**Kick-off: palletizing robot for a tree nursery group**

The customer grows saplings in foam planting blocks and stacks them by hand. It will run the robots itself, with its own repair crew and spares, on several sites. It wants a floor-mounted four-axis palletizing robot with a claw for the blocks. Heavier grippers will follow.

**Work**
- 110 kg at the tool flange, gripper included, at 2.4 m from the upright turning axis.
- The claw holds blocks of 590 x 850 x 365 mm across the 590, up to 14 kg each.
- The robot swings at 145 deg/s, at least 140 degrees to either side. The tool turns at 400 deg/s.
- Loads stay level within 0.3 degrees everywhere.

**Site**
- Eight M24 floor anchors exist, at 308 mm to each side of the turning axis and at 254 and 316 mm before and behind it.
- Tool flange: ISO 9409-1-125-6-M10.
- 400 V and 6 bar air are on site. Others supply the control cabinet.
- Halls are dusty, 5 to 40 °C. Branches must not catch cables or hoses along the arm.
- With the claw off, the machine passes a 1,300 mm wide door. Complete, it weighs at most 1,100 kg.

**Running and repair**
- With the drives off, one person can free any joint. After a power cut the robot still knows its position.
- The crew has hand tools and a hoist. Damage from overrunning the swing must be repaired without lifting the machine off its base.

**Business**
- 400 a year, at a works cost of €30,000 without the cabinet.
- We are a machining and assembly shop and buy our castings. Tooling for all pieces together may cost €200,000, and one crew of fitters does the assembly.

---

**What the load asks of the arm**

Full load at full reach sizes the arm's drives. The swing at 145 deg/s sizes the upright axis and the claw's grip. I take arms of 945 and 1,025 mm and let the controller keep the angle between them within 25 to 155 degrees. At 155 degrees they span √(945² + 1,025² + 2 x 945 x 1,025 x cos 25°) = 1,923 mm. The shoulder stands 260 mm ahead of the turning axis and the tool 220 mm ahead of the wrist, which makes 2,403 mm.

**Keeping the motors off the elbow**

A motor on the elbow is the simplest way to move the upper arm. Motor and reducer weigh about 72 kg there and add 72 x 9.81 x 0.945 = 670 N m at the shoulder. I therefore put both arm drives on the shoulder axis, one in each cheek of the frame. The left one turns the lower arm. The right one turns a 400 mm crank, and a rod parallel to the lower arm passes its motion to the upper arm's tail.

About 270 kg then hangs on the elbow: the load, a 60 kg wrist, a 64 kg upper arm and 35 kg of links and fittings. That is 2.5 kN m with the lower arm level, and the lower arm's own weight brings it to 2.9. The crank carries about 2.0 kN m.

A 21 N m motor through 174 to 1 at 85 % gives 3.1 kN m, and 50 N m peak gives 7.4. An elbow motor would exceed the rated figure even after the rod's 0.1 kN m is saved. The motor's 32 N m brake holds 32 x 174 = 5.6 kN m.

A balancer would relieve the shoulder, but it is one more wearing part for the customer to renew. By estimate the motor manages without it. The price is that the arm sinks when its brake is released. The board must free the arm's brakes in short pulses, or it could drop. The release buttons pass its 24 V on for as long as they are held, so a timed switch must be worked out for the board.

Each drive reaches 581 mm from the middle, so the frame is 1,162 mm wide and passes the door.

**A level load without a fifth drive**

A driven wrist pivot would need another motor, reducer and amplifier. The cost aim rules that out. Two parallelograms hold the wrist level instead: a rear link from frame to elbow, a front link from elbow to wrist, and a triangle on the elbow axis between them.

The front lever is 290 mm at 40 degrees, which makes it square to its link in the middle of the upper arm's travel. At both ends the link still acts 290 x sin 20° = 99 mm from the pivot. The load's 110 x 9.81 x 0.22 = 237 N m puts 2.4 kN into it there.

The rear link must bow. With the lower arm 85 degrees forward, the line between its pins passes 172 mm from the shoulder, and the cheek's barrel has a radius of 180. The bowed shank clears it by about 20 mm. A bowed link bends, so it is ductile iron, as is the triangle. The straight front link is aluminium.

**The swing and its cables**

At full reach I estimate 1,300 kg m² about the upright axis. The drive's 6.5 kN m peak gives 5 rad/s², so 145 deg/s takes half a second. The ratio of 155 to 1 puts the motor at 3,750 rpm, under its 4,000.

The reducer is hollow, and a fixed tube keeps its oil from the cables. Slip rings would have to carry four motors' power, signals and air. The swing is limited, so a loop is enough. A steel guide hangs down the tube, turns with the frame and coils 1.8 m of harness on an acetal sheet in the base.

If the robot overruns at full speed it carries 1,300 x 2.53² / 2 = 4.2 kJ. A pin under the frame's nose then meets a block on the base. Its 38 mm neck, in S355, yields at 38³/6 x 335 = 3.1 kN m and bends. The crew saws it off there, draws the stub out upward and drops in a new pin. Two washers hold it. But 4.2 kJ bends the neck 4.2 / 3.1 = 1.35 rad, and at about 0.9 the pin slips over the block. A thicker neck and taller block must be worked out, and with them the pin's way in, as the crank's hub stands beside it and lets no more than 44 mm pass.

**Turning the tool**

A 110 kg load one metre square has 18 kg m². The tool drive's rated 310 N m brings it to 400 deg/s in 0.4 s. At 57 to 1 the motor then runs at 3,800 rpm. The turning disc is screwed on from the tool side, so the air swivel's seals are changed with the gearbox shut.

**A claw on 6 bar air**

An air cylinder forms the claw's stem. It moves a hub against a fixed crosshead, and four links swing four toothed fingers. At 6 bar, a 40 mm bore with a 20 mm rod closes with 565 N, which is too little. A bore of about 60 mm would do, but the crosshead would have to grow round it. I first took 40 mm and a booster to 16 bar in the base, which gives 942 mm² x 1.6 MPa = 1.5 kN. I estimate 660 N at the tips in all, still to be tested. An emergency stop needs the wider bore as well.

**Castings for 400 a year**

Dies for a dozen shapes, most of them large, would break the tooling budget. Welded frames would need cutting, fitting and welding 400 times a year. Sand castings need only patterns and core boxes, and they suit a shop that machines. They ask for 1.5 degrees of draft, 3 mm of stock on the main machined faces and openings that carry the cores. The cores also save mass: the lower arm's walls are 12 mm and the upper arm's 8, thicker toward the elbow and tail forks.

Shafts, pins and discs are turned. Plates, hatches and brackets are laser cut. Motors, reducers, bearings, valves and booster are bought. Three motors are alike, and so are the two motor flanges and, but for the holes in their carriers, the two arm reducers.

The lower arm takes its torque through 24 M12 screws of class 12.9 on a 95 mm radius: 24 x 68.5 kN x 0.12 x 0.095 m = 18.7 kN m, against 7.4 peak.

**Wiring and dust**

The harness runs inside both arms and is clamped on either side of the waist, shoulder and elbow. Short runs stay open between the cheeks, at the motors, at the elbow and at the wrist. Gaskets, lip seals and a slit rubber seal close the rooms and pivots.

A board in the left cheek counts the resolvers' turns, with a lithium cell for power cuts. Four sunken hold-to-run buttons release the brakes from the 24 V supply.

**Assembly and service**

- The frame goes onto the base with the waist reducer in it.
- The lower arm is slung between the cheeks and the left reducer is pushed in.
- Crank and right reducer follow, then the motors, the upper arm and the drive rod.
- The wrist is built on a bench and hung on. Levelling links, claw, harness and covers come last.

For zeroing, a 10 mm pin goes through two reamed holes at each axis. The crank and the turning disc are each reamed together with their reducer's carrier and must be replaced with it.

**Check against the brief**

- 110 kg: to be tested. The rated torque covers it by estimate, 2.9 of 3.1 kN m, but the margin is thin and rests on estimated masses. The motors' heat over a full cycle and the castings' fatigue strength must still be worked out.
- 2.4 m: met, 2,403 mm.
- Blocks of 14 kg: missed when a full swing is braked hard. At a friction of 0.4 the claw holds 263 N. The block needs 137 N at rest and 255 N at full speed and reach. Braking from there at 5 rad/s² raises that to 306 N, which could throw the block. An emergency stop is harder still. Claw and block weigh about 32 kg instead of 110, which leaves 1,300 - 78 x 2.4² = 850 kg m², so the 6.5 kN m peak gives 7.6 rad/s² and asks for about 360 N. The bore must be 60 mm: 2,513 mm² x 1.6 MPa = 4.0 kN holds about 700 N, to be tested on fingers and foam. The crosshead, links and end bumpers that go with it must be worked out. What it takes to stop the arm's descent at the same moment must still be added to the 360 N. If the air fails, the load's own weight does not press the fingers hard enough to hold it. A piloted check valve on the cylinder must trap its air, with a vent for repairs.
- 145 and 400 deg/s: met within motor speed.
- 140 degrees to either side: met, 165.
- Level within 0.3 degrees: to be tested. I expect up to 0.22 with both arms at their rear and upper limits.
- Anchors: met, with eight 26 mm holes at 308 mm to each side and at 254 and 316 mm before and behind. Tool flange: met in screws, pilot, dowel and rim. The rim is the standard's 160 mm across, which 180 would miss by 20, and the setting hole lies far enough in to keep 7 mm of steel outside it.
- 400 V and 6 bar: met in voltage and pressure, with the booster. The wider bore takes about 2.4 times the air, so the booster's flow must still be checked.
- Dust and temperature: to be tested.
- Cables along the arm: missed at the shoulder, elbow and wrist, where cables and hoses cross in the open and a branch can catch them. Along both arms they run inside, but the arms' side windows are open and let a branch in. Flexible covers must enclose the crossings, their room to be worked out, and plates must close the windows.
- 1,300 mm door: met, 1,162 mm.
- 1,100 kg: met by estimate, 943 kg. To be weighed.
- Freeing a joint: met at the waist and tool while the cabinet's 24 V supply is on, missed at the arm until the board can pulse its brakes. The cabinet's supplier must add a battery for power cuts. The arm must be slung first.
- Position after a power cut: not shown. The cell keeps the count going, but its life must be worked out from the board's draw and tested.
- Overrun repair: missed at full speed. The pin slips over its block, and the frame can turn on and tear the cable loop, which lies on a plate screwed on from below. Changing the pin itself needs no lifting. The stronger pin's energy is to be tested.
- €30,000 and €200,000: not costed. Sand castings, repeated drives and the missing fifth drive and balancer serve them. Quotes for castings, patterns and bought parts, with the shop's own hours of machining and assembly, must settle both before release.
- One crew of fitters: not shown. 400 a year is nearly two robots each working day, so the hours of assembly must be added up.

The first castings need testing for voids in the frame's right cheek, the upper arm's nose and the motor flange. The large castings are deburred by hand, which costs labour.

**A block the claw can still throw**

None of these changes is in the model yet. Bore, check valve, pulses, stop pin, covers and window plates hold up its release, as the last two need room and fixings on the castings. The open costs hold it up too. The battery belongs to the cabinet and holds up only the first run.

design.py (build123d, millimetres) builds the pieces and their assembly, and ends with product, the parts list, where each made piece names the folder of its shop programs. Its other words: bodies: what moves as one, the first standing still; joins: how the copies of a body hold; joints: a tree, each at 0 in the pose drawn; stops: copies that meet at the end of a range; loops: pins that close a linkage; couples: gears, screws, belts and cables; order: each copy with the way it comes from, and how far; show: about six seconds of the product at work; stands: false if it is held, hung or bolted down; mounted: what a wall, door or bench holds; yearly: how many are made in a year; spec: the ratings, loads, sizes and flows of such a product; drives: what moves each axis; tools: tool points with their payload; harnesses: wires and cables with their ends, holds and runs, cut to length; tolerances: datums, sizes and fits that matter, by piece. Part 1 of 6:

FILE: design.py
"""Four-axis palletizing robot, 110 kg at 2.4 m, with a four-finger claw.

The arm faces +y. A link is built with X along it, Y across it and Z along its pivots.
A casting is its skin, less its cored room, less its list of machined cuts.
"""
import math
from collections import namedtuple
from functools import cache

from build123d import *


# ---------------------------------------------------------------- axes and pose
SHOULDER_Y, SHOULDER_Z = 260, 742.5
LOWER_L, UPPER_L, CRANK_L = 945, 1025, 400
TOOL_AHEAD, TOOL_DROP = 220, 251.5
REAR_LEVER, REAR_LEVER_ANGLE = 300, 150  # short side of the rear levelling parallelogram
FRONT_LEVER, FRONT_LEVER_ANGLE = 290, 40  # and of the front one; the triangle's hub sits on the elbow axis
LEAN, DROOP = -17, 4
WAIST_RANGE, LEAN_RANGE, DROOP_RANGE, TOOL_RANGE = (-165, 165), (-40, 85), (-20, 120), (-300, 300)
CLAW_RANGE = (-55, 45)  # the hub rises to close

# ---------------------------------------------------------------- shop sizes
DRAFT, STOCK, LEAD_IN, DRILL_POINT, CENTRE_HOLE = 1.5, 3, 0.5, 140, 3
PLAY, PRESS = 0.04, 0.04  # off a pilot or pin that slides into an H7 bore; off a bearing's seat (P7, N7) or on its journal (m6)
REAM_STOCK, REAM_SHORT = 0.3, 0.6  # a reamer takes this off the diameter, and stops this short of the drill's cone
RUBBER_PRESS = 0.35  # on the rubber jacket of a seal or cap, DIN 3760
PITCH = {4: 0.7, 5: 0.8, 6: 1, 8: 1.25, 10: 1.5, 12: 1.75, 16: 2, 24: 3}
FINE = 1.5  # pitch of the locknut and plug threads
PIPE_D, PIPE_PITCH, PIPE_L = 9.73, 0.907, 6  # G1/8, ISO 228
CLEARANCE = {4: 4.5, 6: 6.6, 8: 9, 10: 11, 12: 13.5, 16: 17.5, 24: 26}
CAP_HEAD = {4: (7, 3), 6: (10, 5), 8: (13, 6), 10: (16, 8), 12: (18, 10), 16: (24, 14)}  # ISO 4762: head, key
COUNTERSUNK_HEAD = {8: (17.9, 5), 10: (22.4, 6)}  # ISO 10642: head, key
SETTING_PIN = (10, 15)  # diameter, depth: with an axis at zero, two reamed holes stand in line and take this pin

# ---------------------------------------------------------------- reducers
# z runs from the output face toward the motor. nose, spigot: diameter, height; case, flange: diameter, from, to;
# stack: first disc's z, disc, rear plate, gear; gears: module, sun, planet; pins: count, circle radius, diameter,
# eccentricity; crank: journal, eccentric; bolts: radius, count, size; pillars: radius, half spread, width, screw.
Reducer = namedtuple("Reducer", "nose spigot plate_d bore case flange stack gears pins crank ball bolts pillars ring_z")
WAIST_GEAR = Reducer((396, 58), (180, 6), 340, 110, (390, 61, 153), (456, 61, 147), (84, 13, 16, 14), (2, 78, 45),
                     (60, 180, 10, 2), (28, 42), 12, (209, 24, 12), (125, 14, 44, 16), 150)
ARM_GEAR = Reducer((220, 8), (110, 6), 224, 40, (280, 8, 118), (325, 82, 112), (32, 20, 28, 16), (1.25, 18, 78),
                   (40, 125, 10, 2), (24, 36), 12, (152, 16, 12), (80, 9, 30, 16), 115)
WRIST_GEAR = Reducer((102, 6), (50, 4), 120, 20, (160, 6, 60), (190, 6, 29), (22, 9, 12, 10), (1, 30, 42),
                     (40, 68, 5, 1), (14, 20), 6, (87.5, 12, 6), (40, 11, 16, 8), 40)
CRANK_ANGLES, PILLAR_ANGLES = (90, 210, 330), (30, 150, 270)
WAIST_MODULE, WAIST_PINION_TEETH, WAIST_WHEEL_TEETH, WAIST_WHEEL_Z = 2.5, 28, 122, (161, 181)
WAIST_FOOT_BOLTS, WAIST_HEAD_Z, WAIST_SEAMS = (150, 12, 16), 96, [(102, 107), (139, 141)]
BACKLASH, SEAL_CORD, PILOT_ROOM = 0.12, 2.5, 0.5
CENTRE_BEARING, CENTRE_BEARING_Z, CENTRE_BOSS_D = (105, 130, 13), 174, 152  # one of the pair sits in the carrier, the other in the frame
WAIST_WASHER, WAIST_SEAT = (17, 30, 3), (34, 2)  # hardened, and the spot face under it
ARM_RING, ARM_RING_SEAT = (95, 24, 12), (20, 1.5)  # the lower arm's bolt ring and its spot faces
CRANK_DOWEL, CRANK_SEAL = (16, 36, 82), (18, 2.5)  # diameter, length, radius; the O-ring round each through screw
DISC_BOLT_R, DISC_BOLT_SINK, DISC_DOWEL_R, SMALL_DOWEL = 32, (14, 11), 34, (8, 16)
WAIST_DRAIN, WRIST_DRAIN = (127.5, 73), (75, 17)  # angle and z of the plug at the bottom of the oil

# ---------------------------------------------------------------- motors and pinions
Motor = namedtuple("Motor", "length shaft")
BIG_MOTOR, WRIST_MOTOR = Motor(236, 30), Motor(160, 6)
MOTOR_SQUARE, MOTOR_DIAGONAL, MOTOR_FLANGE_T, MOTOR_COVER = 180, 222, 18, 45
MOTOR_PILOT, MOTOR_BOLT_R = 114.3, 100  # 180 frame: four M12 on a circle of 200
MOTOR_BORE, MOTOR_GAP_D, MOTOR_SHAFT_D = 150, 92, 35
SOCKET_X, SOCKET_H, SOCKET_L, SOCKET_D = 22, 16, 20, 24  # swivelling angle sockets on the end cover
INLET_X, INLET_Y, INLET_Z = 13, -100, 62  # the wrist motor's two M12 sockets
# z runs from the motor shaft's end toward the motor; the teeth lie at the far end
Pinion = namedtuple("Pinion", "module teeth width reach neck sink screw")
WAIST_PINION = Pinion(WAIST_MODULE, WAIST_PINION_TEETH, 22, 41, None, 9, 80)
ARM_PINION = Pinion(*ARM_GEAR.gears[:2], 18, 103, (19, 22), 0, 150)
WRIST_PINION = Pinion(*WRIST_GEAR.gears[:2], 12, 24, None, 0, 70)
SHANK_D, SHANK_L, PINION_BODY_D, PINION_SINK_D = 22, 30, 27, 15
KEY_W, KEY_L, KEY_DEPTH = 6, 20, 3.5  # DIN 6885 A

# ---------------------------------------------------------------- pivots
TAPER_BEARING, LINK_BEARING, SUPPORT_BEARING = (50, 80, 20), (35, 65, 35), (200, 250, 24)  # bore, outside, width
EAR_GAP, EAR_OUT, CUP_Z = 4, 61, 18  # measured out from the upper arm's machined face
STUB_PILOT, STUB_THREAD, STUB_COLLAR = (40, 14), (36, 38), (60, 15)  # diameter, length from that face
STUB_SEAL_D, STUB_END, CAP_T = 75, 52, 8
BIG_NUT, SMALL_NUT = (50, 70, 14), (35, 50, 11)  # self-locking, GUK: thread, outside, width
LAND_D = 45  # what bears on a link bearing's inner ring
EYE_W, EYE_LIP, EYE_LIP_D = 50, 3, 57
CIRCLIP, CIRCLIP_GROOVE = (56.4, 2.5), (68, 2.65)  # DIN 472 for 65: bore as fitted, thickness; diameter, width
SPACER_L, PIN_HEAD, PIN_PILOT_L, PIN_THREAD = 9, (46, 4), 12, (24, 34)
FORK_HALF, FORK_GAP_HALF, FORK_SINK, SLEEVE_D, SLEEVE_SINK = 67, 31, (58, 13), 43, 2
ROD_PIN_HEAD, RELIEF = (56, 11), (2.4, 3)  # a relief: under the thread's diameter, width
HEX_KEY, HEX_DEPTH, HEX_PILOT = 17, 18, (17.5, 23)  # the socket by which a shaft or pin is tightened

# ---------------------------------------------------------------- base
BASE_SKIRT_Z, BASE_DECK_Z, BASE_SEAT_Z, BASE_ROOF_Z, BASE_BOSS_Z = 25, 200, 211, 180, 172
BASE_PLAN = [(268, -380, 12), (268, -214, 14), (318, -200, 16), (318, 200, 16), (270, 214, 14), (262, 300, 40), (190, 350, 40)]
BASE_ROOM_PLAN = [(250, -345, 14), (250, -190, 14), (300, -182, 14), (300, 182, 14), (250, 190, 14), (245, 290, 30), (184, 332, 30)]
BASE_SEAT_R, BASE_RIB_T, BASE_RIB_Z, BASE_RIB_ANGLES = 206, 16, 100, (0, 60, 120, 180)
WELL_R, WELL_WALL, WELL_Z, WELL_GATE = 245, 12, 32, 60  # a round wall carries the deck and keeps the cable loop in
FOOT_AT, FOOT_SIZE, FOOT_TOP, FOOT_PAD, FOOT_PAD_X = (295, 268), (116, 168), 55, (72, 136), 301
FOOT_HOLE_X, FOOT_HOLE_YS = 308, (254, 316)  # for M24 floor bolts
GUSSET_Y, GUSSET_T, GUSSET_X = 200, 22, (290, 346, 321)  # inner edge, toe, crown
BOX_HALF, BOX_FRONT, BOX_REAR, BOX_TOP, BOX_WALL = 276, -370, -520, 205, 14
BOX_MID_Z = (BASE_SKIRT_Z + BOX_TOP) / 2
STOP_R, STOP_BLOCK, STOP_PIN = 282, (80, 50, 268), (44, 138)
STOP_NECK, STOP_FOOT_D = (38, 72, 10), 42  # diameter, length, taper at each end
STOP_SOCKET_L, STOP_BOSS_R = 75, 40
STOP_KEEPER, STOP_KEEPER_Y, STOP_CROWN = (10.5, 25, 4), 31, 6  # two thick washers enter a groove under its crown
LIMIT_HOLES, LIMIT_SEAT, LIMIT_BAND = (24, 12, 16), (22, 1), 30  # count on a full circle, thread, depth: for stops that shorten the waist's range
WAIST_SETTING_Y = 337
TUBE_D, TUBE_BORE, TUBE_FLANGE, TUBE_L, TUBE_SEAL_Z = 90, 80, (108, 5), 211, 30
TUBE_MOUTH_R = 8
GUIDE_SLEEVE, GUIDE_SLEEVE_AT = (25, 15), (288, 221)
EARTH_AT, EARTH_PITCH, EARTH_COUNT, EARTH_SEAT_D = (243, -492, 137), 14, 6, 24  # a screw for each earth core
EARTH_LUG_T, EARTH_WASHER = 1, (6.4, 11, 0.7)
EARTH_PAD, EARTH_PAD_T = (9, 10, 36, 108), 20  # x, y, width, height
PLATE_SIZE, PLATE_T = (546, 178), 6
GASKET_T, GASKET_GAP = 2, 1.6  # as cut, and screwed down
PLATE_SCREWS = [(x, y) for x in (-262, -66, 128, 262) for y in (-83, 83)]
HATCH_SIZE, HATCH_T, HATCH_XS = (172, 150), 2, (-158, 28)
HATCH_SCREWS = [(x, y) for x in (-76, 76) for y in (-65, 65)]
POWER_SOCKET_AT, POWER_SOCKET, SIGNAL_SOCKET_AT, SIGNAL_SOCKET_D = (170, 0), (43, 112, 28), (228, -34), 20
POWER_CUTOUT, POWER_SCREWS = (35, 82), [(x, y) for x in (-16, 16) for y in (-51.5, 51.5)]  # size 16 B housing
MODULE_PITCH, HEAVY_CONTACT_X, LIGHT_CONTACT = 14.7, 10, (5, 4.6)  # its four modules
BOTTOM_PLAN = [(262, -372, 10), (262, -208, 6), (274, -196, 6), (316, -196, 14), (316, 196, 14), (274, 196, 6), (262, 208, 6),
               (261, 299, 40), (189, 349, 40)]
BOTTOM_SCREWS = [(side * x, y) for side in (-1, 1) for x, y in ((70, -360), (250, -360), (308, -165), (308, 0), (308, 165), (219, 318), (80, 341))]
GLIDE_T, GLIDE_ROOM = 3, 2  # the sheet on which the cable loop slides
# the air parts hang on a rib in the box, behind the hatches, and exhaust through its floor
AIR_RIB_X, AIR_RIB_Y, AIR_RIB_TOP = (-200, 50), -452, 175
VALVE_AT, VALVE_SIZE, VALVE_SCREW_Y = (28, 98), (27, 70, 18), 26
BOOSTER_AT, BOOSTER_SIZE, BOOSTER_FOOT = (-158, 98), (120, 40, 52), (30, 64)
DUMP_AT, DUMP_SIZE, DUMP_SCREW_Y, DUMP_KNOB_X, GAUGE_X = (-155, 153), (90, 36, 28), 12, 22, -27
GAUGE, RELIEF_VALVE, RELIEF_OUTLET_Z = (40, 10, 32), (16, 12, 42), 34  # diameter, height of the hexagon, height
VENT_Y, VENT_XS, VENT_FITTING = -466, (-234, -56, -26, 80), (11.8, 5, 19)  # relief valve, booster, claw valve, and the box's own breather

# ---------------------------------------------------------------- frame
FRAME_Z = BASE_SEAT_Z + WAIST_GEAR.flange[2]
RING_R, RING_TOP, DOME_R, DOME_TOP, CHAMBER_R, CHAMBER_TOP = 226, 400, 190, 420, 182, 402
DECK_Z, DECK_X, DECK_Y = (418, 440), (-243, 192), (50, 388)
FRAME_NOSE = (0, 266, 130, 172)  # x, y, width, length
FRAME_EARTH_AT = (-10, -80)
WAIST_MOTOR_ANGLE, WAIST_MOTOR_Z, PAD_R, PAD_HALF, PAD_ROOF = 215, 442, 293, 110, 32
WAIST_MOTOR_R = WAIST_MODULE * (WAIST_PINION_TEETH + WAIST_WHEEL_TEETH) / 2
WAIST_SEAL, TUBE_CAP_OVERSIZE = (TUBE_D, 110, 8), 1
CARRIER_X, CHEEK_IN, CHEEK_OUT, BARREL_R, CHEEK_WALL = 108, 116, 243, 180, 15
LEFT_CHEEK = [(84, 424, 4), (385, 424, 4), (431, 730, 4), (89, 740, 4)]
LEFT_WEB_X, LEFT_RIB_YS = -150, (92, 260, 376)
RIGHT_CHEEK_X = (140, 188)
RIGHT_CHEEK = [(76, 436, 14), (368, 436, 14), (SHOULDER_Y, SHOULDER_Z, 174), (0, 892, 52), (-190, 570, -255)]
RIGHT_WINDOW, LEFT_WINDOW, BOARD_WINDOW = (260, 488, 140, 54), (140, 497, 64, 84), (232, 497, 248, 102)  # y, z, width, height
LIFTING_EYE, EAR_X = (402, 868, 34, 32), (-178, -150)  # y, z, radius, hole
MARK_LUG, ARM_SETTING, CRANK_SETTING = (250, 50, 950), (198, 4), (198, 76)  # radius and angle on the lower arm; x, y on the crank
BLOCK_BUFFER, BUFFER_PLATE_T, BUFFER_SCREW_X = (60, 32), 6, 18  # polyurethane on a steel plate
SHOULDER_BUFFER_R, SHOULDER_BUFFER_H = 214, 50
BUFFER_LUG = [(150, 0, 4), (246, 0, 2), (246, 20, 10), (150, 60, 4)]  # out from the shoulder, back from the buffer's seat
BUFFER, BUFFER_POST = (40, 30, 8), (78, 102, 26, 530)  # diameter, height, thread; x, y, radius, top
# the cables that pass the left window, from the bottom up, and the rubber that closes it
RESOLVER_CABLE_D, MOTOR_LEAD_D, BUS_CABLE_D = 7.6, 11.9, 8.4
WINDOW_CABLES = {"J3": RESOLVER_CABLE_D, "J4": RESOLVER_CABLE_D, "motor 2": MOTOR_LEAD_D, "J5": BUS_CABLE_D, "J1": RESOLVER_CABLE_D}
WINDOW_PITCH, WINDOW_R, WINDOW_OVERSIZE, WINDOW_SLIT = 15, 24, 1.5, 0.4
OIL_PLUG, FRAME_PLUGS = (12, 12, 17, 3), [(110, -110), (20, -160)]  # DIN 908 M12 x 1.5: thread, length, collar, height
FLANGE_RIM, FLANGE_BOSS, FLANGE_H, FLANGE_SINK = (330, 23), (268, 70), 125, (20, 13)  # the shoulder motors' flanges
FLANGE_PLUGS, PLUG_SEAT, PLUG_WASHER = [(0, 106), (0, -106)], (20, 1), (12.2, 16, 1.5)
COVER_Y, COVER_Z, COVER_H, COVER_WALL, COVER_NOTCH_R = (84, 380), (424, 604), 34, 5, 169
COVER_SCREWS = [(97, 436), (232, 436), (367, 436), (97, 590), (232, 560), (367, 584)]
BOARD_SIZE, BOARD_T, BOARD_AT, STANDOFF_H = (160, 90), 1.6, (270, 497), 12
BOARD_HOLES, BOARD_HOLE_D, BOARD_R = [(x, y) for x in (-64, 64) for y in (-30, 30)], 4.3, 3
BOARD_SOCKETS = [(44, 28), (-44, 20), (44, -28), (-44, -20), (-66, 0), (-14, 36)]  # axes 1 to 4, bus, release buttons
CELL_AT, CELL_HOLE = (48, 0), (23.2, -6, 2.6)  # the holder's middle; x, y and diameter of its two fixing holes
# hold-to-run brake release buttons, sunk in the cover's front wall so that nothing presses them by chance
BUTTON_ZS, BUTTON_HEIGHT, BUTTON_WALL, BUTTON_SINK = (552, 524, 496, 468), 15, 10, (22, 3.5)
BUTTON_THREAD, BUTTON_HEAD, BUTTON_DEPTH, BUTTON_D, BUTTON_TRAVEL = (16, 15), (18, 2), 26, 12, 2.5

# ---------------------------------------------------------------- arms: rows are x, y from, y to, z from, z to, corner radius
LOWER_ROWS = [(0, -144, 144, -103, 103, 18), (150, -142, 70, -103, 103, 18), (290, -138, 38, -105, 105, 20), (480, -130, 34, -111, 111, 22),
              (680, -104, 54, -120, 120, 22), (820, -66, 68, -128, 128, 20), (945, -54, 54, -132, 132, 18)]
LOWER_WALL, FOOT_R, FOOT_GAP_HALF, FOOT_GAP_TOP, ELBOW_R, ELBOW_GAP_FROM = 12, 150, 75, 160, 62, 805
Root = namedtuple("Root", "start end walls")  # between these x an arm's walls thicken inward, to so much across y and z
ELBOW_ROOT, TAIL_ROOT = Root(680, ELBOW_GAP_FROM + 6, (28, 50)), Root(-110, -285, (16, 16))
LOWER_WINDOW, LOWER_SCOOP, LOWER_PATCH = (540, -40, 220, 54, 6), (665, 56), (490, 64, 70, 39)
LOWER_PAD, LOWER_BAR, LOWER_BUFFER_AT = (304, 104, 54, 52), (360, 28, 56, 62), (290, -24)  # x, length, half width, y
LOWER_RIB = (318, 12, 50, 55)  # across the pad, beside the buffer that meets the crank
LOWER_LUG_RS, LOWER_LUG_ANGLES, LOWER_LUG_Z = (184, 250), (-7, 12), -146  # its two flanks meet the cheek's buffers
ELBOW_BUFFER_AT, ELBOW_BUFFER_H, STRETCH = (757, 66, 74), 30, 157  # the upper arm's heels meet them at this angle between the arms
UPPER_ROWS = [(-390, -8, 50, -24, 82, 16), (-300, 22, 102, -30, 80, 18), (-200, 34, 158, -60, 80, 26), (-80, 30, 187, -79, 80, 34),
              (60, 30, 191, -80, 80, 34), (200, 30, 185, -79, 79, 34), (360, 20, 169, -75, 75, 32), (610, -6, 132, -68, 68, 28),
              (850, -36, 84, -61, 61, 24), (1020, -48, 48, -58, 58, 20)]
UPPER_WALL, ELBOW_FACE, ELBOW_GAP_HALF, NOSE_FACE, NOSE_GAP_HALF, NOSE_R = 8, 88, 46, 64, 24, 55
ELBOW_LUG = [(0, 0, 58), (120, 52, 16), (-120, 60, 16)]
UPPER_WINDOWS = [(-125, 122, 84, 40, 14), (135, 112, 170, 52, -2), (642, 58, 126, 50, -9), (870, 21, 104, 42, -9)]  # x, y, length, width, angle
UPPER_HATCH = (-195, 150, 130, 70, 26, 37)  # x, y, length, depth, angle, half width
ROD_X, ROD_EYE_R, TAIL_R = 29, 58, 68
ROD_ROWS = [(30, -42, 42, -20, 20, 10), (130, -31, 31, -19, 19, 12), (815, -31, 31, -19, 19, 12), (915, -42, 42, -20, 20, 10)]
CRANK_X, CRANK_WEB_Z, CRANK_HUB_R, CRANK_EAR_R = 45, (-20, 23), 105, 55
CRANK_WEB = [(20, 52, 44), (270, 28, 20), (275, 68, 24), (200, 60, 52)]
CRANK_PAD = (208, 85, 28, 53)  # x, y, radius, z: it meets the frame's buffer
CRANK_EAR = [(CRANK_L, 0, CRANK_EAR_R), (285, 70, 30), (280, 24, 25)]
CRANK_GAP = [(240, 6, 8), (240, -80, 8), (480, -80, 8), (480, 120, 8), (298, 120, 8), (298, 6, 8)]
LINK_EYE_R, REAR_LINK_X, FRONT_LINK_X = 49, 252, 154
REAR_LINK_ROWS = [(25, -28, 36, -18, 18, 9), (100, 2, 60, -17, 17, 10), (190, 29, 79, -16, 16, 10), (755, 29, 79, -16, 16, 10),
                  (845, 2, 60, -17, 17, 10), (920, -28, 36, -18, 18, 9)]
FRONT_LINK_ROWS = [(25, -36, 36, -18, 18, 9), (120, -23, 23, -16, 16, 10), (905, -23, 23, -16, 16, 10), (1000, -36, 36, -18, 18, 9)]
TRIANGLE_X, TRIANGLE_FACE, TRIANGLE_BAR, TRIANGLE_BOSS_R, TRIANGLE_HUB = 203, 18, (40, 14), 46, (60, -51, 23)
TRIANGLE_BEARING_Z = 78  # out from the upper arm's face

# ---------------------------------------------------------------- wrist
WRIST_GEAR_Y, WRIST_MOTOR_Y, WRIST_DRUM_R, WRIST_BLOCK = -186, -100, 104, (188, -134)
WRIST_FLOOR_Y = WRIST_GEAR_Y + WRIST_GEAR.flange[2]
WRIST_SIDE_Z, HORN_Z, WRIST_WALL = (93, 119), (87, 123), (98, 122, -150, -66)
WRIST_SIDE = [(0, 0, 50), (112, -130, 20), (262, -130, 20), (262, -118, 20), (190, -30, -60)]
WRIST_HORN = [(0, 0, 50), (112, -130, 20), (262, -130, 20), (222, 186, 42), (70, 130, -85)]
HORN_PANEL, HORN_PANEL_DEPTH = [(64, 8, 12), (64, -76, 20), (110, -108, 20), (204, -108, 16), (204, 120, 10), (180, 120, 10), (150, 46, 80)], 5
WRIST_PLUG_Y, WRIST_PLUG_ANGLES, DOWEL_OUT = -123, (75, 105), 6
DISC_D, DISC_T, DISC_HUB_D, DISC_SETTING = 160, 20.5, 104.8, (68, 150)  # the last: radius, angle
DISC_H = TOOL_DROP + WRIST_GEAR_Y
TOOL_BOLTS, TOOL_PILOT, TOOL_DOWEL = (62.5, 6, 10), (80, 6), (10, 20, 30)  # ISO 9409-1-125-6-M10
PILOT_ZONE, DOWEL_ZONE = 0.03, 0.02  # true position of the flange's pilot and dowel
SWIVEL_D, SWIVEL_H, SWIVEL_BORE, SWIVEL_SINK, SWIVEL_PORT_ANGLE = 190, 50, 105, (11, 7), -45
SWIVEL_COLLAR, SWIVEL_PILOT_H, ANODISE = (198, 10), 4, 0.03  # the collar centres the ring on the reducer's flange
SWIVEL_RELIEF, SWIVEL_LEAD = (126, 1.5), (2, 3)  # over the turning carrier; the seals' lead-in: wider by, long
AIR_ZS, AIR_SEAL_ZS, AIR_D, PORT_CORE, AIR_GROOVE = (35, 51), (27, 43, 59), 5, 4.2, (6, 2)
AIR_SEAL, AIR_SEAL_GROOVE, GLIDE_RING = (97.5, 2.6), 3.2, (102, 3)  # an O-ring presses a glide ring (bore, width) outward
AIR_PORT_R, PORT_SEAL, PORT_SEAL_SINK = 6.5, (6, 2), 1.4  # two face seals pass the air on to the claw

# ---------------------------------------------------------------- claw: z from the tool face
ADAPTER_T, NECK_D, NECK_FILLET, BARREL_Z = 14, 25, 5, (-218, -49)
STEM_D, BARREL_D = 44, 46
CYLINDER_BOSS_D, CYLINDER_FLANGE, CYLINDER_BOLT_R = 30, (70, 9), 27  # sunk in the adapter
COLLAR, COLLAR_BOLT_R, COLLAR_DOWEL = (68, 8), 29, (6, 16)  # sunk in the crosshead
JUMPER_ANGLE, JUMPER_BORE, AIR_ELBOW, PORT_FLAT = 60, 2.4, (20, 14), (12, 0.5)  # hose to the rod end
PORT_WASHER = (5.1, 8, 0.7)  # seals an elbow, and keeps its stud out of the piston's way
CYLINDER_BORE, CYLINDER_HEAD, GLAND_THREAD, GLAND_PITCH = 40, 15, (42, 10), 1
BUMPER, BUMPER_SINK = (21, 32, 10), 3  # a ring at each end of the stroke takes the 2.4 J of 200 mm/s in 2 mm
GLAND_L, GLAND_PIN_HOLES = 16, (4, 5, 18)  # the latter: diameter, depth, radius
PISTON, PISTON_ROD_D, ROD_SPIGOT_D, PISTON_ROD_THREAD = (39.6, 16), 20, 14, (12, 17)
PISTON_SEAL, ROD_SEAL_GROOVE_D, SEAL_GROOVE_W, GUIDE_RING = (35.6, 2.5), 24.3, 3.2, (37, 5.6)
CROSSHEAD_Z, CROSSHEAD_T, CROSSHEAD_R, CROSSHEAD_PIN_R = -117, 22, 37, 49
CROSSHEAD_REACH, CROSSHEAD_TONGUE = 60, 16
HUB_T, HUB_PIN_R, HUB_SLOT_R, HUB_R = 28, 33, 14, 48
FINGER_T, CLAW_LINK_L, HUB_EAR_T, CLAW_PLAY = 12, 220, 12, 0.3
# A link is forked at both ends and passes the tool axis's torque from the crosshead to its finger.
CLAW_LINK, CLAW_HALF = (20, 16), 15  # the shank's height and width; half a fork's width
CLAW_SLOTS, CLAW_FORK_ROOT = ((CROSSHEAD_TONGUE, 19), (FINGER_T, 45)), (10, 20)  # what each takes, its depth; web and taper behind it
HUB_HALF = FINGER_T / 2 + CLAW_PLAY + HUB_EAR_T
Pin = namedtuple("Pin", "d head grip clip")  # its clip to DIN 6799: groove, outside, thickness
CLAW_PIN = Pin(12, (17, 3), 2 * CLAW_HALF + CLAW_PLAY, (9, 18.5, 1.1))
FINGER_PIN = CLAW_PIN._replace(grip=2 * HUB_HALF + CLAW_PLAY)
# a finger's outline, from its pin in the hub: each curve is a chain of three-point arcs
FINGER_LINK_PIN, FINGER_HOLE, FINGER_ROOT_R, FINGER_TEETH = (125, 4), (240, 4, 12), 14, (16, 2.5)
FINGER_BACK = [(112, 21), (150, 29), (190, 34), (291, -13), (352, -112), (364, -290), (290, -442)]
FINGER_BELLY = [(283, -436), (328, -290), (320, -135), (272, -56), (190, -26)]

# ---------------------------------------------------------------- cable clamps and their brackets
Clamp = namedtuple("Clamp", "bore height width")
TRUNK_CLAMP, ARM_CLAMP, HOSE_CLAMP = Clamp(31, 26, 44), Clamp(17, 45, 40), Clamp(12, 30, 40)
CLAMP_L, CLAMP_SCREW_Y, CLAMP_INSERT_L, CLAMP_PAD = 24, 13, 13, 20
LOWER_CLAMPS = [(385, -50, -104), (700, -24, -117)]  # x, y, z of the face under the screws' heads
UPPER_CLAMPS = [(260, 104, 75), (755, 40, 61)]
BASE_CLAMP_AT, HOSE_CLAMP_AT = (POWER_SOCKET_AT[0], -385), (-112, 45)
# t, r: thickness, inner radius; rows: pairs of holes in the leg, back from its seat; inset, turn: of the pair in the foot
Bracket = namedtuple("Bracket", "foot leg angle t r rows inset turn")
BRACKET_W, BRACKET_END, SHOULDER_BRACKET_AT = 44, 12, (-42, 150)
# The cable guide hangs down the waist's tube and turns the trunk with the frame, so that a loop in the base coils up and nothing twists.
# Its foot sweeps over the loop's outer turn.
CABLE_GUIDE, GUIDE_ANGLE, GUIDE_BACK = Bracket(132, 342, 90, 6, 60, (16,), 22, -72), 195, 20  # its foot's bearing; its back from the axis
GUIDE_TIE_ROW = 260
WAIST_BRACKET = Bracket(60, 42, 90, 5, 5, (0, CABLE_GUIDE.rows[0]), BRACKET_END, 0)
SHOULDER_BRACKET = Bracket(40, 116, 60, 3, 3, (0,), BRACKET_END, 0)

# ---------------------------------------------------------------- the work
BLOCK, BLOCK_EDGE, BLOCKS_AT = (590, 850, 365), 16, [(-1085, 420), (-1145, 1820)]
PALLET, PALLET_AT, PALLET_RIM, PALLET_STOP = (990, 1000, 128), (20, 1760), 30, (166, 140, 84)
BLOCK_LIFT, GRIP_Z, GRIP_TURN, GRIP_STROKE = 400, 920, 45, -37.5  # the claw takes a block by its long sides
SAPLING_AT, SAPLING_D = (-1322, 1870), 20
SAPLING = [((0, 0), (6, 650)), ((0, 400), (-64, 490)), ((2, 505), (50, 610)), ((4, 540), (-24, 610)), ((18, 295), (8, 410))]


# ================================================================ sketches and bodies that pieces share
ON_FLOOR = (Align.CENTER, Align.CENTER, Align.MIN)
HANGING = (Align.CENTER, Align.CENTER, Align.MAX)


def polar(radius, angle):
    return radius * math.cos(math.radians(angle)), radius * math.sin(math.radians(angle))


def bolt_circle(radius, count, start=0):
    return [polar(radius, start + 360 * k / count) for k in range(count)]


def both_sides(half):
    return half + [(-x, y, r) for x, y, r in reversed(half)]


def disc(x, y, radius):
    with BuildSketch() as sketch:
        with Locations((x, y)):
            Circle(radius)
    return sketch.face()


def oblong(x, y, length, width, radius, angle=0):
    with BuildSketch() as sketch:
        with Locations((x, y)):
            RectangleRounded(length, width, radius, rotation=angle)
    return sketch.face()


def rounded(corners):
    """A polygon through (x, y, corner radius), anticlockwise."""
    with BuildSketch() as sketch:
        Polygon(*[corner[:2] for corner in corners], align=None)
        for x, y, radius in corners:
            fillet(sketch.vertices().sort_by_distance((x, y, 0))[0], radius)
    return sketch.face()


def belt(circles):
    """The outline of a belt laid anticlockwise round (x, y, radius); a negative radius presses it inward."""
    normals = []
    for (x0, y0, r0), (x1, y1, r1) in zip(circles, circles[1:] + circles[:1]):
        normals.append(math.degrees(math.atan2(y1 - y0, x1 - x0) - math.acos((r0 - r1) / math.hypot(x1 - x0, y1 - y0))))
    arcs = []
    for k, (x, y, r) in enumerate(circles):
        sweep_angle = (normals[k] - normals[k - 1]) % 360 - 360 * (r < 0)
        arcs.append([Vector(x, y) + Vector(polar(r, normals[k - 1] + sweep_angle * part)) for part in (0, 0.5, 1)])
    with BuildSketch() as sketch:
        with BuildLine():
            for k, arc in enumerate(arcs):
                Line(arcs[k - 1][2], arc[0])
                ThreePointArc(*arc)
        make_face()
    return sketch.face()


def slab(outline, z0, z1, edge=0, parting=0):
    """A cast prism from z0 to z1, drafted away from the parting, its far edges rounded."""
    widest = min(max(parting, z0), z1)
    with BuildPart() as body:
        for z in (z0, z1):
            if z != widest:
                with BuildPart(mode=Mode.PRIVATE) as half:
                    extrude(outline, abs(z - widest), dir=(0, 0, 1), taper=DRAFT)
                    if edge:
                        fillet(half.faces().sort_by(Axis.Z)[-1].edges(), edge)
                add(Pos(0, 0, widest) * (half.part if z > widest else half.part.mirror(Plane.XY)))
    return body.part


def row_at(rows, x):
    """The section at x, on curves through the rows that never overshoot them."""
    rates = [[(v - u) / (b[0] - a[0]) for u, v in zip(a, b)] for a, b in zip(rows, rows[1:])]
    inner = [[2 * p * q / (p + q) if p * q > 0 else 0 for p, q in zip(a, b)] for a, b in zip(rates, rates[1:])]
    slopes = [rates[0], *inner, rates[-1]]
    k = max(i for i in range(len(rows) - 1) if rows[i][0] <= x)
    step = rows[k + 1][0] - rows[k][0]
    t = (x - rows[k][0]) / step
    return [(1 + 2 * t) * (1 - t) ** 2 * a + t * (1 - t) ** 2 * step * p + t * t * (3 - 2 * t) * b + t * t * (t - 1) * step * q
            for a, b, p, q in zip(rows[k], rows[k + 1], slopes[k], slopes[k + 1])]


def limb(rows, wall=0, span=None, sections=18, root=None):
    """A smooth cast limb through rows, creased at the parting z = 0; with a wall, the room inside it, which narrows toward a fork's root."""
    first, last = span or (rows[0][0], rows[-1][0])
    lean = math.tan(math.radians(2 * DRAFT))
    faces = []
    for k in range(sections):
        x, y0, y1, z0, z1, radius = row_at(rows, first + (last - first) * k / (sections - 1))
        walls = (wall, wall)
        if root:
            walls = [wall + (thick - wall) * max(0, (x - root.start) / (root.end - root.start)) ** 2 for thick in root.walls]
        y0, y1, z0, z1 = y0 + walls[0], y1 - walls[0], z0 + walls[1], z1 - walls[1]
        with BuildSketch(Plane.YZ.offset(x)) as section:
            Polygon((y0, 0), (y0 - z0 * lean, z0), (y1 + z0 * lean, z0), (y1, 0), (y1 - z1 * lean, z1), (y0 + z1 * lean, z1), align=None)
            fillet([corner for corner in section.vertices() if abs(corner.Y) > 1], radius - 0.75 * wall)
        faces.append(section.sketch.face())
    with BuildPart() as body:
        loft(faces)
    return body.part


def root_lining(rows, wall, root):
    """The metal by which a hollow limb's wall thickens toward a fork; it begins within the wall."""
    span = sorted((root.start, root.end))
    with BuildPart() as lining:
        add(limb(rows, wall / 4, span, 6))
        add(limb(rows, wall - 1, span, 6, root), mode=Mode.SUBTRACT)
    return lining.part


def turned(profile, rounds=()):
    """A body of revolution about Z through (diameter, z), with a fillet at each (diameter, z, radius)."""
    with BuildPart() as body:
        with BuildSketch(Plane.XZ) as section:
            with BuildLine():
                Polyline(*[(d / 2, z) for d, z in profile], close=True)
            make_face()
            for d, z, radius in rounds:
                fillet(section.vertices().sort_by_distance((d / 2, z, 0))[0], radius)
        revolve(axis=Axis.Z)
    return body.part


def ring(bore, outside, z0, z1):
    return turned([(bore, z0), (outside, z0), (outside, z1), (bore, z1)])


def shaft_profile(start, steps, edge=LEAD_IN):
    """The outline of (diameter, up to z) steps from z = start, each standing corner chamfered."""
    points, sizes = [], [0, *[d for d, _ in steps], 0]
    for k, (d, end) in enumerate(steps):
        points += [(d - 2 * edge, start), (d, start + edge)] if d - sizes[k] > 2 * edge else [(d, start)]
        points += [(d, end - edge), (d - 2 * edge, end)] if d - sizes[k + 2] > 2 * edge else [(d, end)]
        start = end
    return points


def shaft(start, steps, bore=0, rounds=()):
    return turned([(bore, start), *shaft_profile(start, steps), (bore, steps[-1][1])], rounds)


def gear_outline(module, teeth):
    """Involute spur teeth, 20 degrees, the first on +X."""
    pitch = module * teeth / 2
    base, root, tip = pitch * math.cos(math.radians(20)), pitch - 1.25 * module, pitch + module
    foot = max(base, root)

    def half_tooth(radius):
        roll = [math.acos(base / r) for r in (pitch, radius)]
        return math.degrees((math.pi * module / 2 - BACKLASH) / (2 * pitch) + math.tan(roll[0]) - roll[0] - math.tan(roll[1]) + roll[1])

    with BuildSketch() as sketch:
        with BuildLine():
            with BuildLine(mode=Mode.PRIVATE) as tooth:
                for side in (-1, 1):
                    ThreePointArc(*[polar(r, side * half_tooth(r)) for r in (foot, pitch, tip)])
                    if foot > root:
                        Line(polar(root, side * half_tooth(foot)), polar(foot, side * half_tooth(foot)))
                ThreePointArc(polar(tip, -half_tooth(tip)), (tip, 0), polar(tip, half_tooth(tip)))
                Line(polar(root, half_tooth(foot)), polar(root, 360 / teeth - half_tooth(foot)))
            add([edge.rotate(Axis.Z, 360 * k / teeth) for k in range(teeth) for edge in tooth.edges()])
        make_face()
    return sketch.face()


def mesh_turn(angle, driver_teeth, teeth):
    """How far a gear is turned to mesh with one that it stands beside at that angle."""
    return (angle + 180 - 180 / teeth + angle * driver_teeth / teeth) % (360 / teeth)


# ---------------------------------------------------------------- machined cuts: the tool comes down the plane's normal
Cut = namedtuple("Cut", "kind name plane spots d depth cored pitch through", defaults=(0, 0, False))
CENTRE = [(0, 0)]


def faced(name, plane, d, cored=0, spots=CENTRE, stock=STOCK):
    return Cut("face", name, plane, spots, d, stock, cored)


def bored(name, plane, d, depth, cored=0, spots=CENTRE):
    return Cut("bore", name, plane, spots, d, depth, cored)


def seat(name, plane, d, depth, cored=0):
    """An H7 bore with a lead-in."""
    return Cut("seat", name, plane, CENTRE, d, depth, cored)


def drilled(name, plane, d, depth, spots=CENTRE):
    return Cut("drill", name, plane, spots, d, depth)


def reamed(name, plane, d, depth, spots=CENTRE):
    return Cut("ream", name, plane, spots, d, depth)


def tapped(name, plane, d, depth, spots=CENTRE, pitch=None, through=False, cored=0):
    return Cut("tap", name, plane, spots, d, depth, cored, pitch or PITCH[d], through)


def countersunk(name, plane, d, depth, spots):
    return Cut("countersink", name, plane, spots, COUNTERSUNK_HEAD[d][0], depth, CLEARANCE[d])


def setting_hole(plane, depth=SETTING_PIN[1]):
    return reamed("setting pin", plane, SETTING_PIN[0], depth)


def drill_tip(d):
    return d / 2 / math.tan(math.radians(DRILL_POINT / 2))


def core_drill(cut):
    """Diameter and depth of the hole that is tapped or reamed."""
    if cut.kind == "ream":
        return round(cut.d - REAM_STOCK, 1), cut.depth + REAM_SHORT
    return round(cut.d - cut.pitch + 0.01, 1), cut.depth + (0 if cut.through else 3 * cut.pitch)


def cut_profile(cut):
    d, depth = cut.d, cut.depth
    if cut.kind == "face":
        return [(0, depth + 1), (d, depth + 1), (d, 0), (0, 0)]
    if cut.kind == "journal":
        return [(d, 1), (cut.cored, 1), (cut.cored, -depth), (d, -depth)]
    if cut.kind == "countersink":
        return [(0, 0), (d, 0), (cut.cored, (cut.cored - d) / 2), (cut.cored, -depth), (0, -depth)]
    if cut.kind == "seat":
        return [(0, 0), (d + 2 * LEAD_IN, 0), (d, -LEAD_IN), (d, -depth), (0, -depth)]
    if cut.kind in ("tap", "ream") and not cut.through:
        core, deep = core_drill(cut)
        return [(0, 0), (d, 0), (d, -depth), (core, -depth), (core, -deep), (0, -deep - drill_tip(core))]
    return [(0, 0), (d, 0), (d, -depth), (0, -depth - drill_tip(d) * (cut.kind == "drill"))]


def machine(cuts):
    """Takes the cuts out of the part that is being built."""
    tools = [turned(cut_profile(cut)) for cut in cuts]
    if tools:
        add([cut.plane.location * Pos(spot) * tool for cut, tool in zip(cuts, tools) for spot in cut.spots], mode=Mode.SUBTRACT)


def casting(skin, room, cuts):
    with BuildPart() as piece:
        add(skin)
        add(room, mode=Mode.SUBTRACT)
        machine(cuts)
    return piece.part


def level(z, x=0, y=0, up=1):
    """A plane square to Z that faces up (1) or down (-1)."""
    return Plane((x, y, z), x_dir=(1, 0, 0), z_dir=(0, 0, up))


def flank(x, y=0, z=0, side=None):
    """An upright plane square to X that faces away from the middle; its own y is up."""
    side = side or math.copysign(1, x)
    return Plane((x, y, z), x_dir=(0, side, 0), z_dir=(side, 0, 0))


def radial(radius, angle, z):
    return Plane(Rot(0, 0, angle) * flank(radius, 0, z).location)


def rearward(x, y, z):
    """An upright plane that faces -Y; its own y is up."""
    return Plane((x, y, z), x_dir=(1, 0, 0), z_dir=(0, -1, 0))


def pillar_screws(gear, turn=0):
    radius, spread = gear.pillars[:2]
    return [polar(radius, angle + side * spread + turn) for angle in PILLAR_ANGLES for side in (-1, 1)]


def foot_screws(bracket):
    return [(bracket.inset - bracket.foot + x, y) for x, y in bolt_circle(CLAMP_SCREW_Y, 2, bracket.turn - 90)]


MOTOR_SCREWS = bolt_circle(MOTOR_BOLT_R, 4, 45)
CLAMP_SCREWS = [(0, -CLAMP_SCREW_Y), (0, CLAMP_SCREW_Y)]
BUFFER_SCREWS = [(-BUFFER_SCREW_X, 0), (BUFFER_SCREW_X, 0)]
LOWER_ANGLE, UPPER_ANGLE, CRANK_ANGLE = 90 - LEAN, -DROOP, 180 - DROOP
REAR_PIN, FRONT_PIN = polar(REAR_LEVER, REAR_LEVER_ANGLE), polar(FRONT_LEVER, FRONT_LEVER_ANGLE)


# ================================================================ base
CORNERS = [(sx, sy) for sx in (-1, 1) for sy in (-1, 1)]
FOOT_HOLES = [(sx * FOOT_HOLE_X, sy * y) for sx, sy in CORNERS for y in FOOT_HOLE_YS]
BOX_FACE, EARTH_FACE = rearward(0, BOX_REAR, BOX_MID_Z), rearward(*EARTH_AT)
VALVE_FACE, BOOSTER_FACE, DUMP_FACE = (rearward(x, AIR_RIB_Y, z) for x, z in (VALVE_AT, BOOSTER_AT, DUMP_AT))
BOX_MOUTH = (2 * (BOX_HALF - BOX_WALL) - 10, BOX_TOP - BASE_SKIRT_Z - 2 * BOX_WALL)
BASE_CLAMP_FACE = Plane((*BASE_CLAMP_AT, BASE_SKIRT_Z), x_dir=(0, 1, 0), z_dir=(0, 0, -1))
VALVE_SCREWS, DUMP_SCREWS = ([(0, -y), (0, y)] for y in (VALVE_SCREW_Y, DUMP_SCREW_Y))
VENTS, VENT_FACE = [(x, 0) for x in VENT_XS], level(BASE_SKIRT_Z, 0, VENT_Y, -1)
EARTH_SCREWS = [(0, (k - (EARTH_COUNT - 1) / 2) * EARTH_PITCH) for k in range(EARTH_COUNT)]
LIMIT_SPOTS = [spot for spot in bolt_circle(STOP_R, LIMIT_HOLES[0]) if math.dist(spot, (0, -STOP_R)) > STOP_BLOCK[0]]
WAIST_FOOT_SCREWS, WAIST_FOOT_SEAT = bolt_circle(*WAIST_FOOT_BOLTS[:2], 15), level(BASE_BOSS_Z + WAIST_SEAT[1], up=-1)
BASE_HOLE_D, TUBE_SEAT_Z = TUBE_D + 6, BASE_SEAT_Z - WAIST_GEAR.spigot[1] - PILOT_ROOM
BASE_CUTS = [
    faced("foot pads", level(0, up=-1), 146, spots=[(sx * FOOT_PAD_X, sy * FOOT_AT[1]) for sx, sy in CORNERS]),
    drilled("clamp screws", BASE_CLAMP_FACE, CLEARANCE[6], BOX_WALL + 1, CLAMP_SCREWS),
    faced("carrier screw washers", WAIST_FOOT_SEAT, WAIST_SEAT[0], spots=WAIST_FOOT_SCREWS, stock=WAIST_SEAT[1]),
    tapped("bottom plate screws", level(BASE_SKIRT_Z, up=-1), 6, 8, [(x, -y) for x, y in BOTTOM_SCREWS]),
    tapped("vents", VENT_FACE, PIPE_D, BOX_WALL + 1, VENTS, PIPE_PITCH, True),
    bored("guide sleeves", level(0, up=-1), *GUIDE_SLEEVE, spots=[tuple(side * Vector(GUIDE_SLEEVE_AT))[:2] for side in (-1, 1)]),
    faced("reducer seat", level(BASE_SEAT_Z), 2 * BASE_SEAT_R + 6, BASE_HOLE_D),
    seat("carrier pilot", level(BASE_SEAT_Z), WAIST_GEAR.spigot[0], BASE_SEAT_Z - TUBE_SEAT_Z, BASE_HOLE_D),
    seat("tube flange", level(TUBE_SEAT_Z), *TUBE_FLANGE, BASE_HOLE_D),
    drilled("carrier screws", level(BASE_SEAT_Z), CLEARANCE[16], BASE_SEAT_Z - BASE_BOSS_Z + 1, WAIST_FOOT_SCREWS),
    setting_hole(level(BASE_DECK_Z, 0, WAIST_SETTING_Y)),
    faced("limit stop seats", level(BASE_DECK_Z - LIMIT_SEAT[1]), LIMIT_SEAT[0], spots=LIMIT_SPOTS, stock=LIMIT_SEAT[1]),
    tapped("limit stops", level(BASE_DECK_Z - LIMIT_SEAT[1]), *LIMIT_HOLES[1:], LIMIT_SPOTS),
    faced("floor bolt washers", level(FOOT_TOP - 2), 45, spots=FOOT_HOLES, stock=2),
    drilled("floor bolts", level(0, up=-1), CLEARANCE[24], FOOT_TOP + 1, spots=FOOT_HOLES),
    tapped("connector plate screws", BOX_FACE, 6, 14, PLATE_SCREWS),
    tapped("valve screws", VALVE_FACE, 4, 8, VALVE_SCREWS),
    tapped("booster screws", BOOSTER_FACE, 4, 8, VALVE_SCREWS),
    tapped("dump valve screws", DUMP_FACE, 4, 8, DUMP_SCREWS),
    faced("earth pad", EARTH_FACE, EARTH_SEAT_D, spots=EARTH_SCREWS),
    tapped("earth screws", EARTH_FACE, 6, 12, EARTH_SCREWS),
]

@cache
def base_skin():
    with BuildPart() as skin:
        add(slab(rounded(both_sides(BASE_PLAN)), BASE_SKIRT_Z, BASE_DECK_Z, 6))
        box = oblong(0, (BOX_FRONT + BOX_REAR) / 2 - 10, 2 * BOX_HALF, BOX_FRONT - BOX_REAR + 20, 12)
        add(slab(box, BASE_SKIRT_Z, BOX_TOP, 3))
        split(bisect_by=BOX_FACE, keep=Keep.BOTTOM)
        add(slab(disc(0, 0, BASE_SEAT_R), BASE_DECK_Z - 1, BASE_SEAT_Z + STOCK))
        add(slab(oblong(0, -STOP_R, *STOP_BLOCK[:2], 8), BASE_DECK_Z - 1, STOP_BLOCK[2], 4))
        heel, toe, crown = GUSSET_X
        for sx, sy in CORNERS:
            x, y = sx * FOOT_AT[0], sy * FOOT_AT[1]
            add(slab(oblong(x, y, *FOOT_SIZE, 24), BASE_SKIRT_Z, FOOT_TOP, 6))
            add(slab(oblong(sx * FOOT_PAD_X, y, *FOOT_PAD, 20), -STOCK, BASE_SKIRT_Z, parting=BASE_SKIRT_Z))
            loft([Pos(0, 0, z) * oblong(sx * (heel + tip) / 2, sy * GUSSET_Y, tip - heel, thick, 6)
                  for z, tip, thick in ((BASE_SKIRT_Z + 5, toe, GUSSET_T + 4), (BASE_DECK_Z - 8, crown, GUSSET_T - 4))])
    return skin.part


@cache
def base_room():
    """Open below, ribbed, and running on into the connector box"""
    with BuildPart() as room:
        add(slab(rounded(both_sides(BASE_ROOM_PLAN)), BASE_SKIRT_Z, BASE_ROOF_Z, 8))
        add(ring(0, 2 * BASE_SEAT_R - 30, BASE_BOSS_Z, BASE_ROOF_Z), mode=Mode.SUBTRACT)
        add(ring(2 * STOP_R - LIMIT_BAND, 2 * STOP_R + LIMIT_BAND, BASE_BOSS_Z, BASE_ROOF_Z), mode=Mode.SUBTRACT)
        for angle in BASE_RIB_ANGLES:
            rib = oblong(*polar(WELL_R + 62, angle), 120, BASE_RIB_T, 6, angle)
            add(slab(rib, BASE_RIB_Z, BASE_ROOF_Z, parting=BASE_ROOF_Z), mode=Mode.SUBTRACT)
        gate = slab(oblong(BASE_CLAMP_AT[0], -WELL_R, WELL_GATE, 2 * WELL_R, 6), BASE_SKIRT_Z, BASE_RIB_Z, 5)
        add(ring(2 * WELL_R, 2 * (WELL_R + WELL_WALL), WELL_Z, BASE_ROOF_Z) - gate, mode=Mode.SUBTRACT)
        add(ring(0, BASE_HOLE_D, BASE_BOSS_Z, BASE_SEAT_Z + STOCK))
        extrude(BOX_FACE * oblong(0, 0, *BOX_MOUTH, 14), BOX_REAR - BOX_FRONT + 20)
        extrude(BOX_FACE * oblong(0, -8, BOX_MOUTH[0] - 50, BOX_MOUTH[1] - 16, 14), BOX_REAR - BOX_FRONT - 45)
        air_rib = oblong(sum(AIR_RIB_X) / 2, AIR_RIB_TOP / 2, AIR_RIB_X[1] - AIR_RIB_X[0], AIR_RIB_TOP, 10)
        extrude(rearward(0, AIR_RIB_Y, 0) * air_rib, -BOX_WALL, mode=Mode.SUBTRACT)
        extrude(EARTH_FACE.offset(STOCK) * oblong(*EARTH_PAD, 6), -EARTH_PAD_T - STOCK, mode=Mode.SUBTRACT)
    return room.part


def make_base():
    return casting(base_skin(), base_room(), BASE_CUTS)


# ================================================================ frame
WAIST_MOTOR_FACE = Plane(Pos(*polar(WAIST_MOTOR_R, WAIST_MOTOR_ANGLE), WAIST_MOTOR_Z) * Rot(0, 0, WAIST_MOTOR_ANGLE))
WAIST_CASE_SCREWS = [spot for spot in bolt_circle(*WAIST_GEAR.bolts[:2]) if math.dist(spot, polar(WAIST_MOTOR_R, WAIST_MOTOR_ANGLE)) > PAD_HALF]
WAIST_BRACKET_FOOT = Plane(Rot(0, 0, GUIDE_ANGLE) * Pos(-GUIDE_BACK - WAIST_BRACKET.t - WAIST_BRACKET.r, 0, DOME_TOP))
SHOULDER_BRACKET_FOOT = Plane(Pos(*SHOULDER_BRACKET_AT, DECK_Z[1]) * Rot(0, 0, 90))
FRAME_EARTH_FACE = level(DOME_TOP - PLUG_SEAT[1], *FRAME_EARTH_AT)
BOARD_WALL = flank(LEFT_WEB_X, *BOARD_AT)
COVER_FACE = flank(-CHEEK_OUT)
COVER_SPOTS = [(-y, z) for y, z in COVER_SCREWS]
FRAME_PIN_FACE = flank(TRIANGLE_X + TRIANGLE_FACE, SHOULDER_Y + REAR_PIN[0], SHOULDER_Z + REAR_PIN[1])
ARM_SETTING_AT = Vector(SHOULDER_Y, SHOULDER_Z) + Vector(polar(ARM_SETTING[0], 90 + ARM_SETTING[1]))
CENTRE_BOSS_FACE, CENTRE_LIP_D = level(BASE_SEAT_Z + CENTRE_BEARING_Z, up=-1), CENTRE_BEARING[1] - 2 * STOCK
STOP_BOSS_FACE, STOP_DECK_FACE = level(FRAME_Z, 0, STOP_R, -1), level(DECK_Z[1], 0, STOP_R)
STOP_CORE_D = STOP_PIN[0] - 2 * STOCK
KEEPER_SCREWS = [(0, -STOP_KEEPER_Y), (0, STOP_KEEPER_Y)]
CASE_SEAT_X = CARRIER_X + ARM_GEAR.flange[1]
RECESS_D = FLANGE_RIM[0] + 2 * PILOT_ROOM
RECESS_CORE_D = RECESS_D - 2 * STOCK


def buffer_root(lean, lug_angle, side):
    """The plane of a shoulder buffer's seat; X runs out from the axis, Z toward the arm's lug. side: 1 behind, -1 ahead."""
    angle = 90 - lean + lug_angle
    return Plane((0, SHOULDER_Y, SHOULDER_Z), x_dir=(0, *polar(1, angle)), z_dir=(0, *polar(1, angle - side * 90))).offset(-SHOULDER_BUFFER_H)


BUFFER_ROOTS = [buffer_root(*end) for end in zip(LEAN_RANGE, LOWER_LUG_ANGLES[::-1], (1, -1))]
BUFFER_SEATS = [Plane(Pos(-CHEEK_IN - BLOCK_BUFFER[1] / 2, 0) * root.location * Pos(SHOULDER_BUFFER_R, 0)) for root in BUFFER_ROOTS]


def link_pin_cuts(plane, thickness):
    """The pilot and thread that take a link pin."""
    return [seat("link pin pilot", plane, LINK_BEARING[0], PIN_PILOT_L + 1),
            tapped("link pin thread", plane.offset(-PIN_PILOT_L - 1), PIN_THREAD[0], thickness - PIN_PILOT_L, pitch=FINE, through=thickness < 40)]


def cheek_cuts(side):
    shoulder, case_d = flank(side * CASE_SEAT_X, SHOULDER_Y, SHOULDER_Z), ARM_GEAR.case[0]
    return [faced("reducer shoulder", shoulder, RECESS_CORE_D - 2, case_d - 2 * STOCK),
            bored("flange recess", shoulder.offset(CHEEK_OUT - CASE_SEAT_X), RECESS_D, CHEEK_OUT - CASE_SEAT_X, RECESS_CORE_D),
            seat("reducer bore", shoulder, case_d, CASE_SEAT_X - CHEEK_IN + 1, case_d - 2 * STOCK),
            tapped("reducer screws", shoulder, 12, 24, bolt_circle(*ARM_GEAR.bolts[:2]))]


FRAME_CUTS = [
    faced("waist face", level(FRAME_Z, up=-1), 2 * RING_R + 6, 2 * CHAMBER_R),
    seat("waist pilot", level(FRAME_Z, up=-1), WAIST_GEAR.case[0], 6.5, 2 * CHAMBER_R),
    tapped("waist screws", level(FRAME_Z, up=-1), 12, 23, [(x, -y) for x, y in WAIST_CASE_SCREWS]),
    seat("centre gear bearing", CENTRE_BOSS_FACE, *CENTRE_BEARING[1:], CENTRE_LIP_D),
    faced("stop pin boss", STOP_BOSS_FACE, 2 * STOP_BOSS_R + 6, STOP_CORE_D),
    seat("stop pin socket", STOP_BOSS_FACE, STOP_PIN[0], STOP_SOCKET_L, STOP_CORE_D),
    setting_hole(level(FRAME_Z + 8, 0, WAIST_SETTING_Y, -1), DECK_Z[1] - FRAME_Z - 7),
    faced("waist motor face", WAIST_MOTOR_FACE, MOTOR_DIAGONAL + 6, MOTOR_PILOT - 2 * STOCK),
    seat("waist motor pilot", WAIST_MOTOR_FACE, MOTOR_PILOT, PAD_ROOF + 1, MOTOR_PILOT - 2 * STOCK),
    tapped("waist motor screws", WAIST_MOTOR_FACE, 12, 20, MOTOR_SCREWS),
    seat("tube seal and cap", level(DOME_TOP), WAIST_SEAL[1], WAIST_SEAL[2] + CAP_T, TUBE_D + 8),
    faced("oil plug seats", level(DOME_TOP - PLUG_SEAT[1]), PLUG_SEAT[0], spots=FRAME_PLUGS, stock=PLUG_SEAT[1]),
    tapped("oil plugs", level(DOME_TOP), OIL_PLUG[0], DOME_TOP - CHAMBER_TOP + 1, FRAME_PLUGS, FINE, True),
    tapped("waist bracket", WAIST_BRACKET_FOOT, 6, 11, foot_screws(WAIST_BRACKET)),
    tapped("shoulder bracket", SHOULDER_BRACKET_FOOT, 6, 11, foot_screws(SHOULDER_BRACKET)),
    faced("earth seat", FRAME_EARTH_FACE, EARTH_SEAT_D, stock=PLUG_SEAT[1]),
    tapped("earth screw", FRAME_EARTH_FACE, 6, 11),
    bored("stop pin's way in", STOP_DECK_FACE, STOP_PIN[0] + 2 * LEAD_IN, DECK_Z[1] - FRAME_Z - STOP_SOCKET_L + 1, STOP_CORE_D),
    tapped("keeper screws", STOP_DECK_FACE, 10, 20, KEEPER_SCREWS),
    tapped("crank buffer", level(BUFFER_POST[3], *BUFFER_POST[:2]), BUFFER[2], 16),
    *cheek_cuts(-1),
    tapped("cover screws", COVER_FACE, 6, 11, COVER_SPOTS),
    tapped("board standoffs", BOARD_WALL, 4, 8, BOARD_HOLES),
    setting_hole(flank(EAR_X[0], ARM_SETTING_AT.X, ARM_SETTING_AT.Y), EAR_X[1] - EAR_X[0] + 1),
    *cheek_cuts(1),
    setting_hole(flank(RIGHT_CHEEK_X[1], SHOULDER_Y - CRANK_SETTING[0], SHOULDER_Z - CRANK_SETTING[1]), RIGHT_CHEEK_X[1] - RIGHT_CHEEK_X[0] + 1),
    faced("link boss", FRAME_PIN_FACE, 82),
    *link_pin_cuts(FRAME_PIN_FACE, 40),
    *[tapped("buffer screws", plane, 6, 12, BUFFER_SCREWS) for plane in BUFFER_SEATS],
]


def across(outline, x0, x1, edge=0, parting=None):
    """A slab of a (y, z) outline from x0 to x1."""
    return Plane.YZ.location * slab(outline, x0, x1, edge, (x0 + x1) / 2 if parting is None else parting)


def motor_pad_outline(inset):
    with BuildSketch() as pad:
        Circle(PAD_R - inset)
        with Locations(Rot(0, 0, WAIST_MOTOR_ANGLE) * Pos(PAD_R, 0)):
            Rectangle(2 * (PAD_R - 84 - inset), 2 * (PAD_HALF - inset), mode=Mode.INTERSECT)
        fillet(pad.vertices(), 8)
    return pad.face()
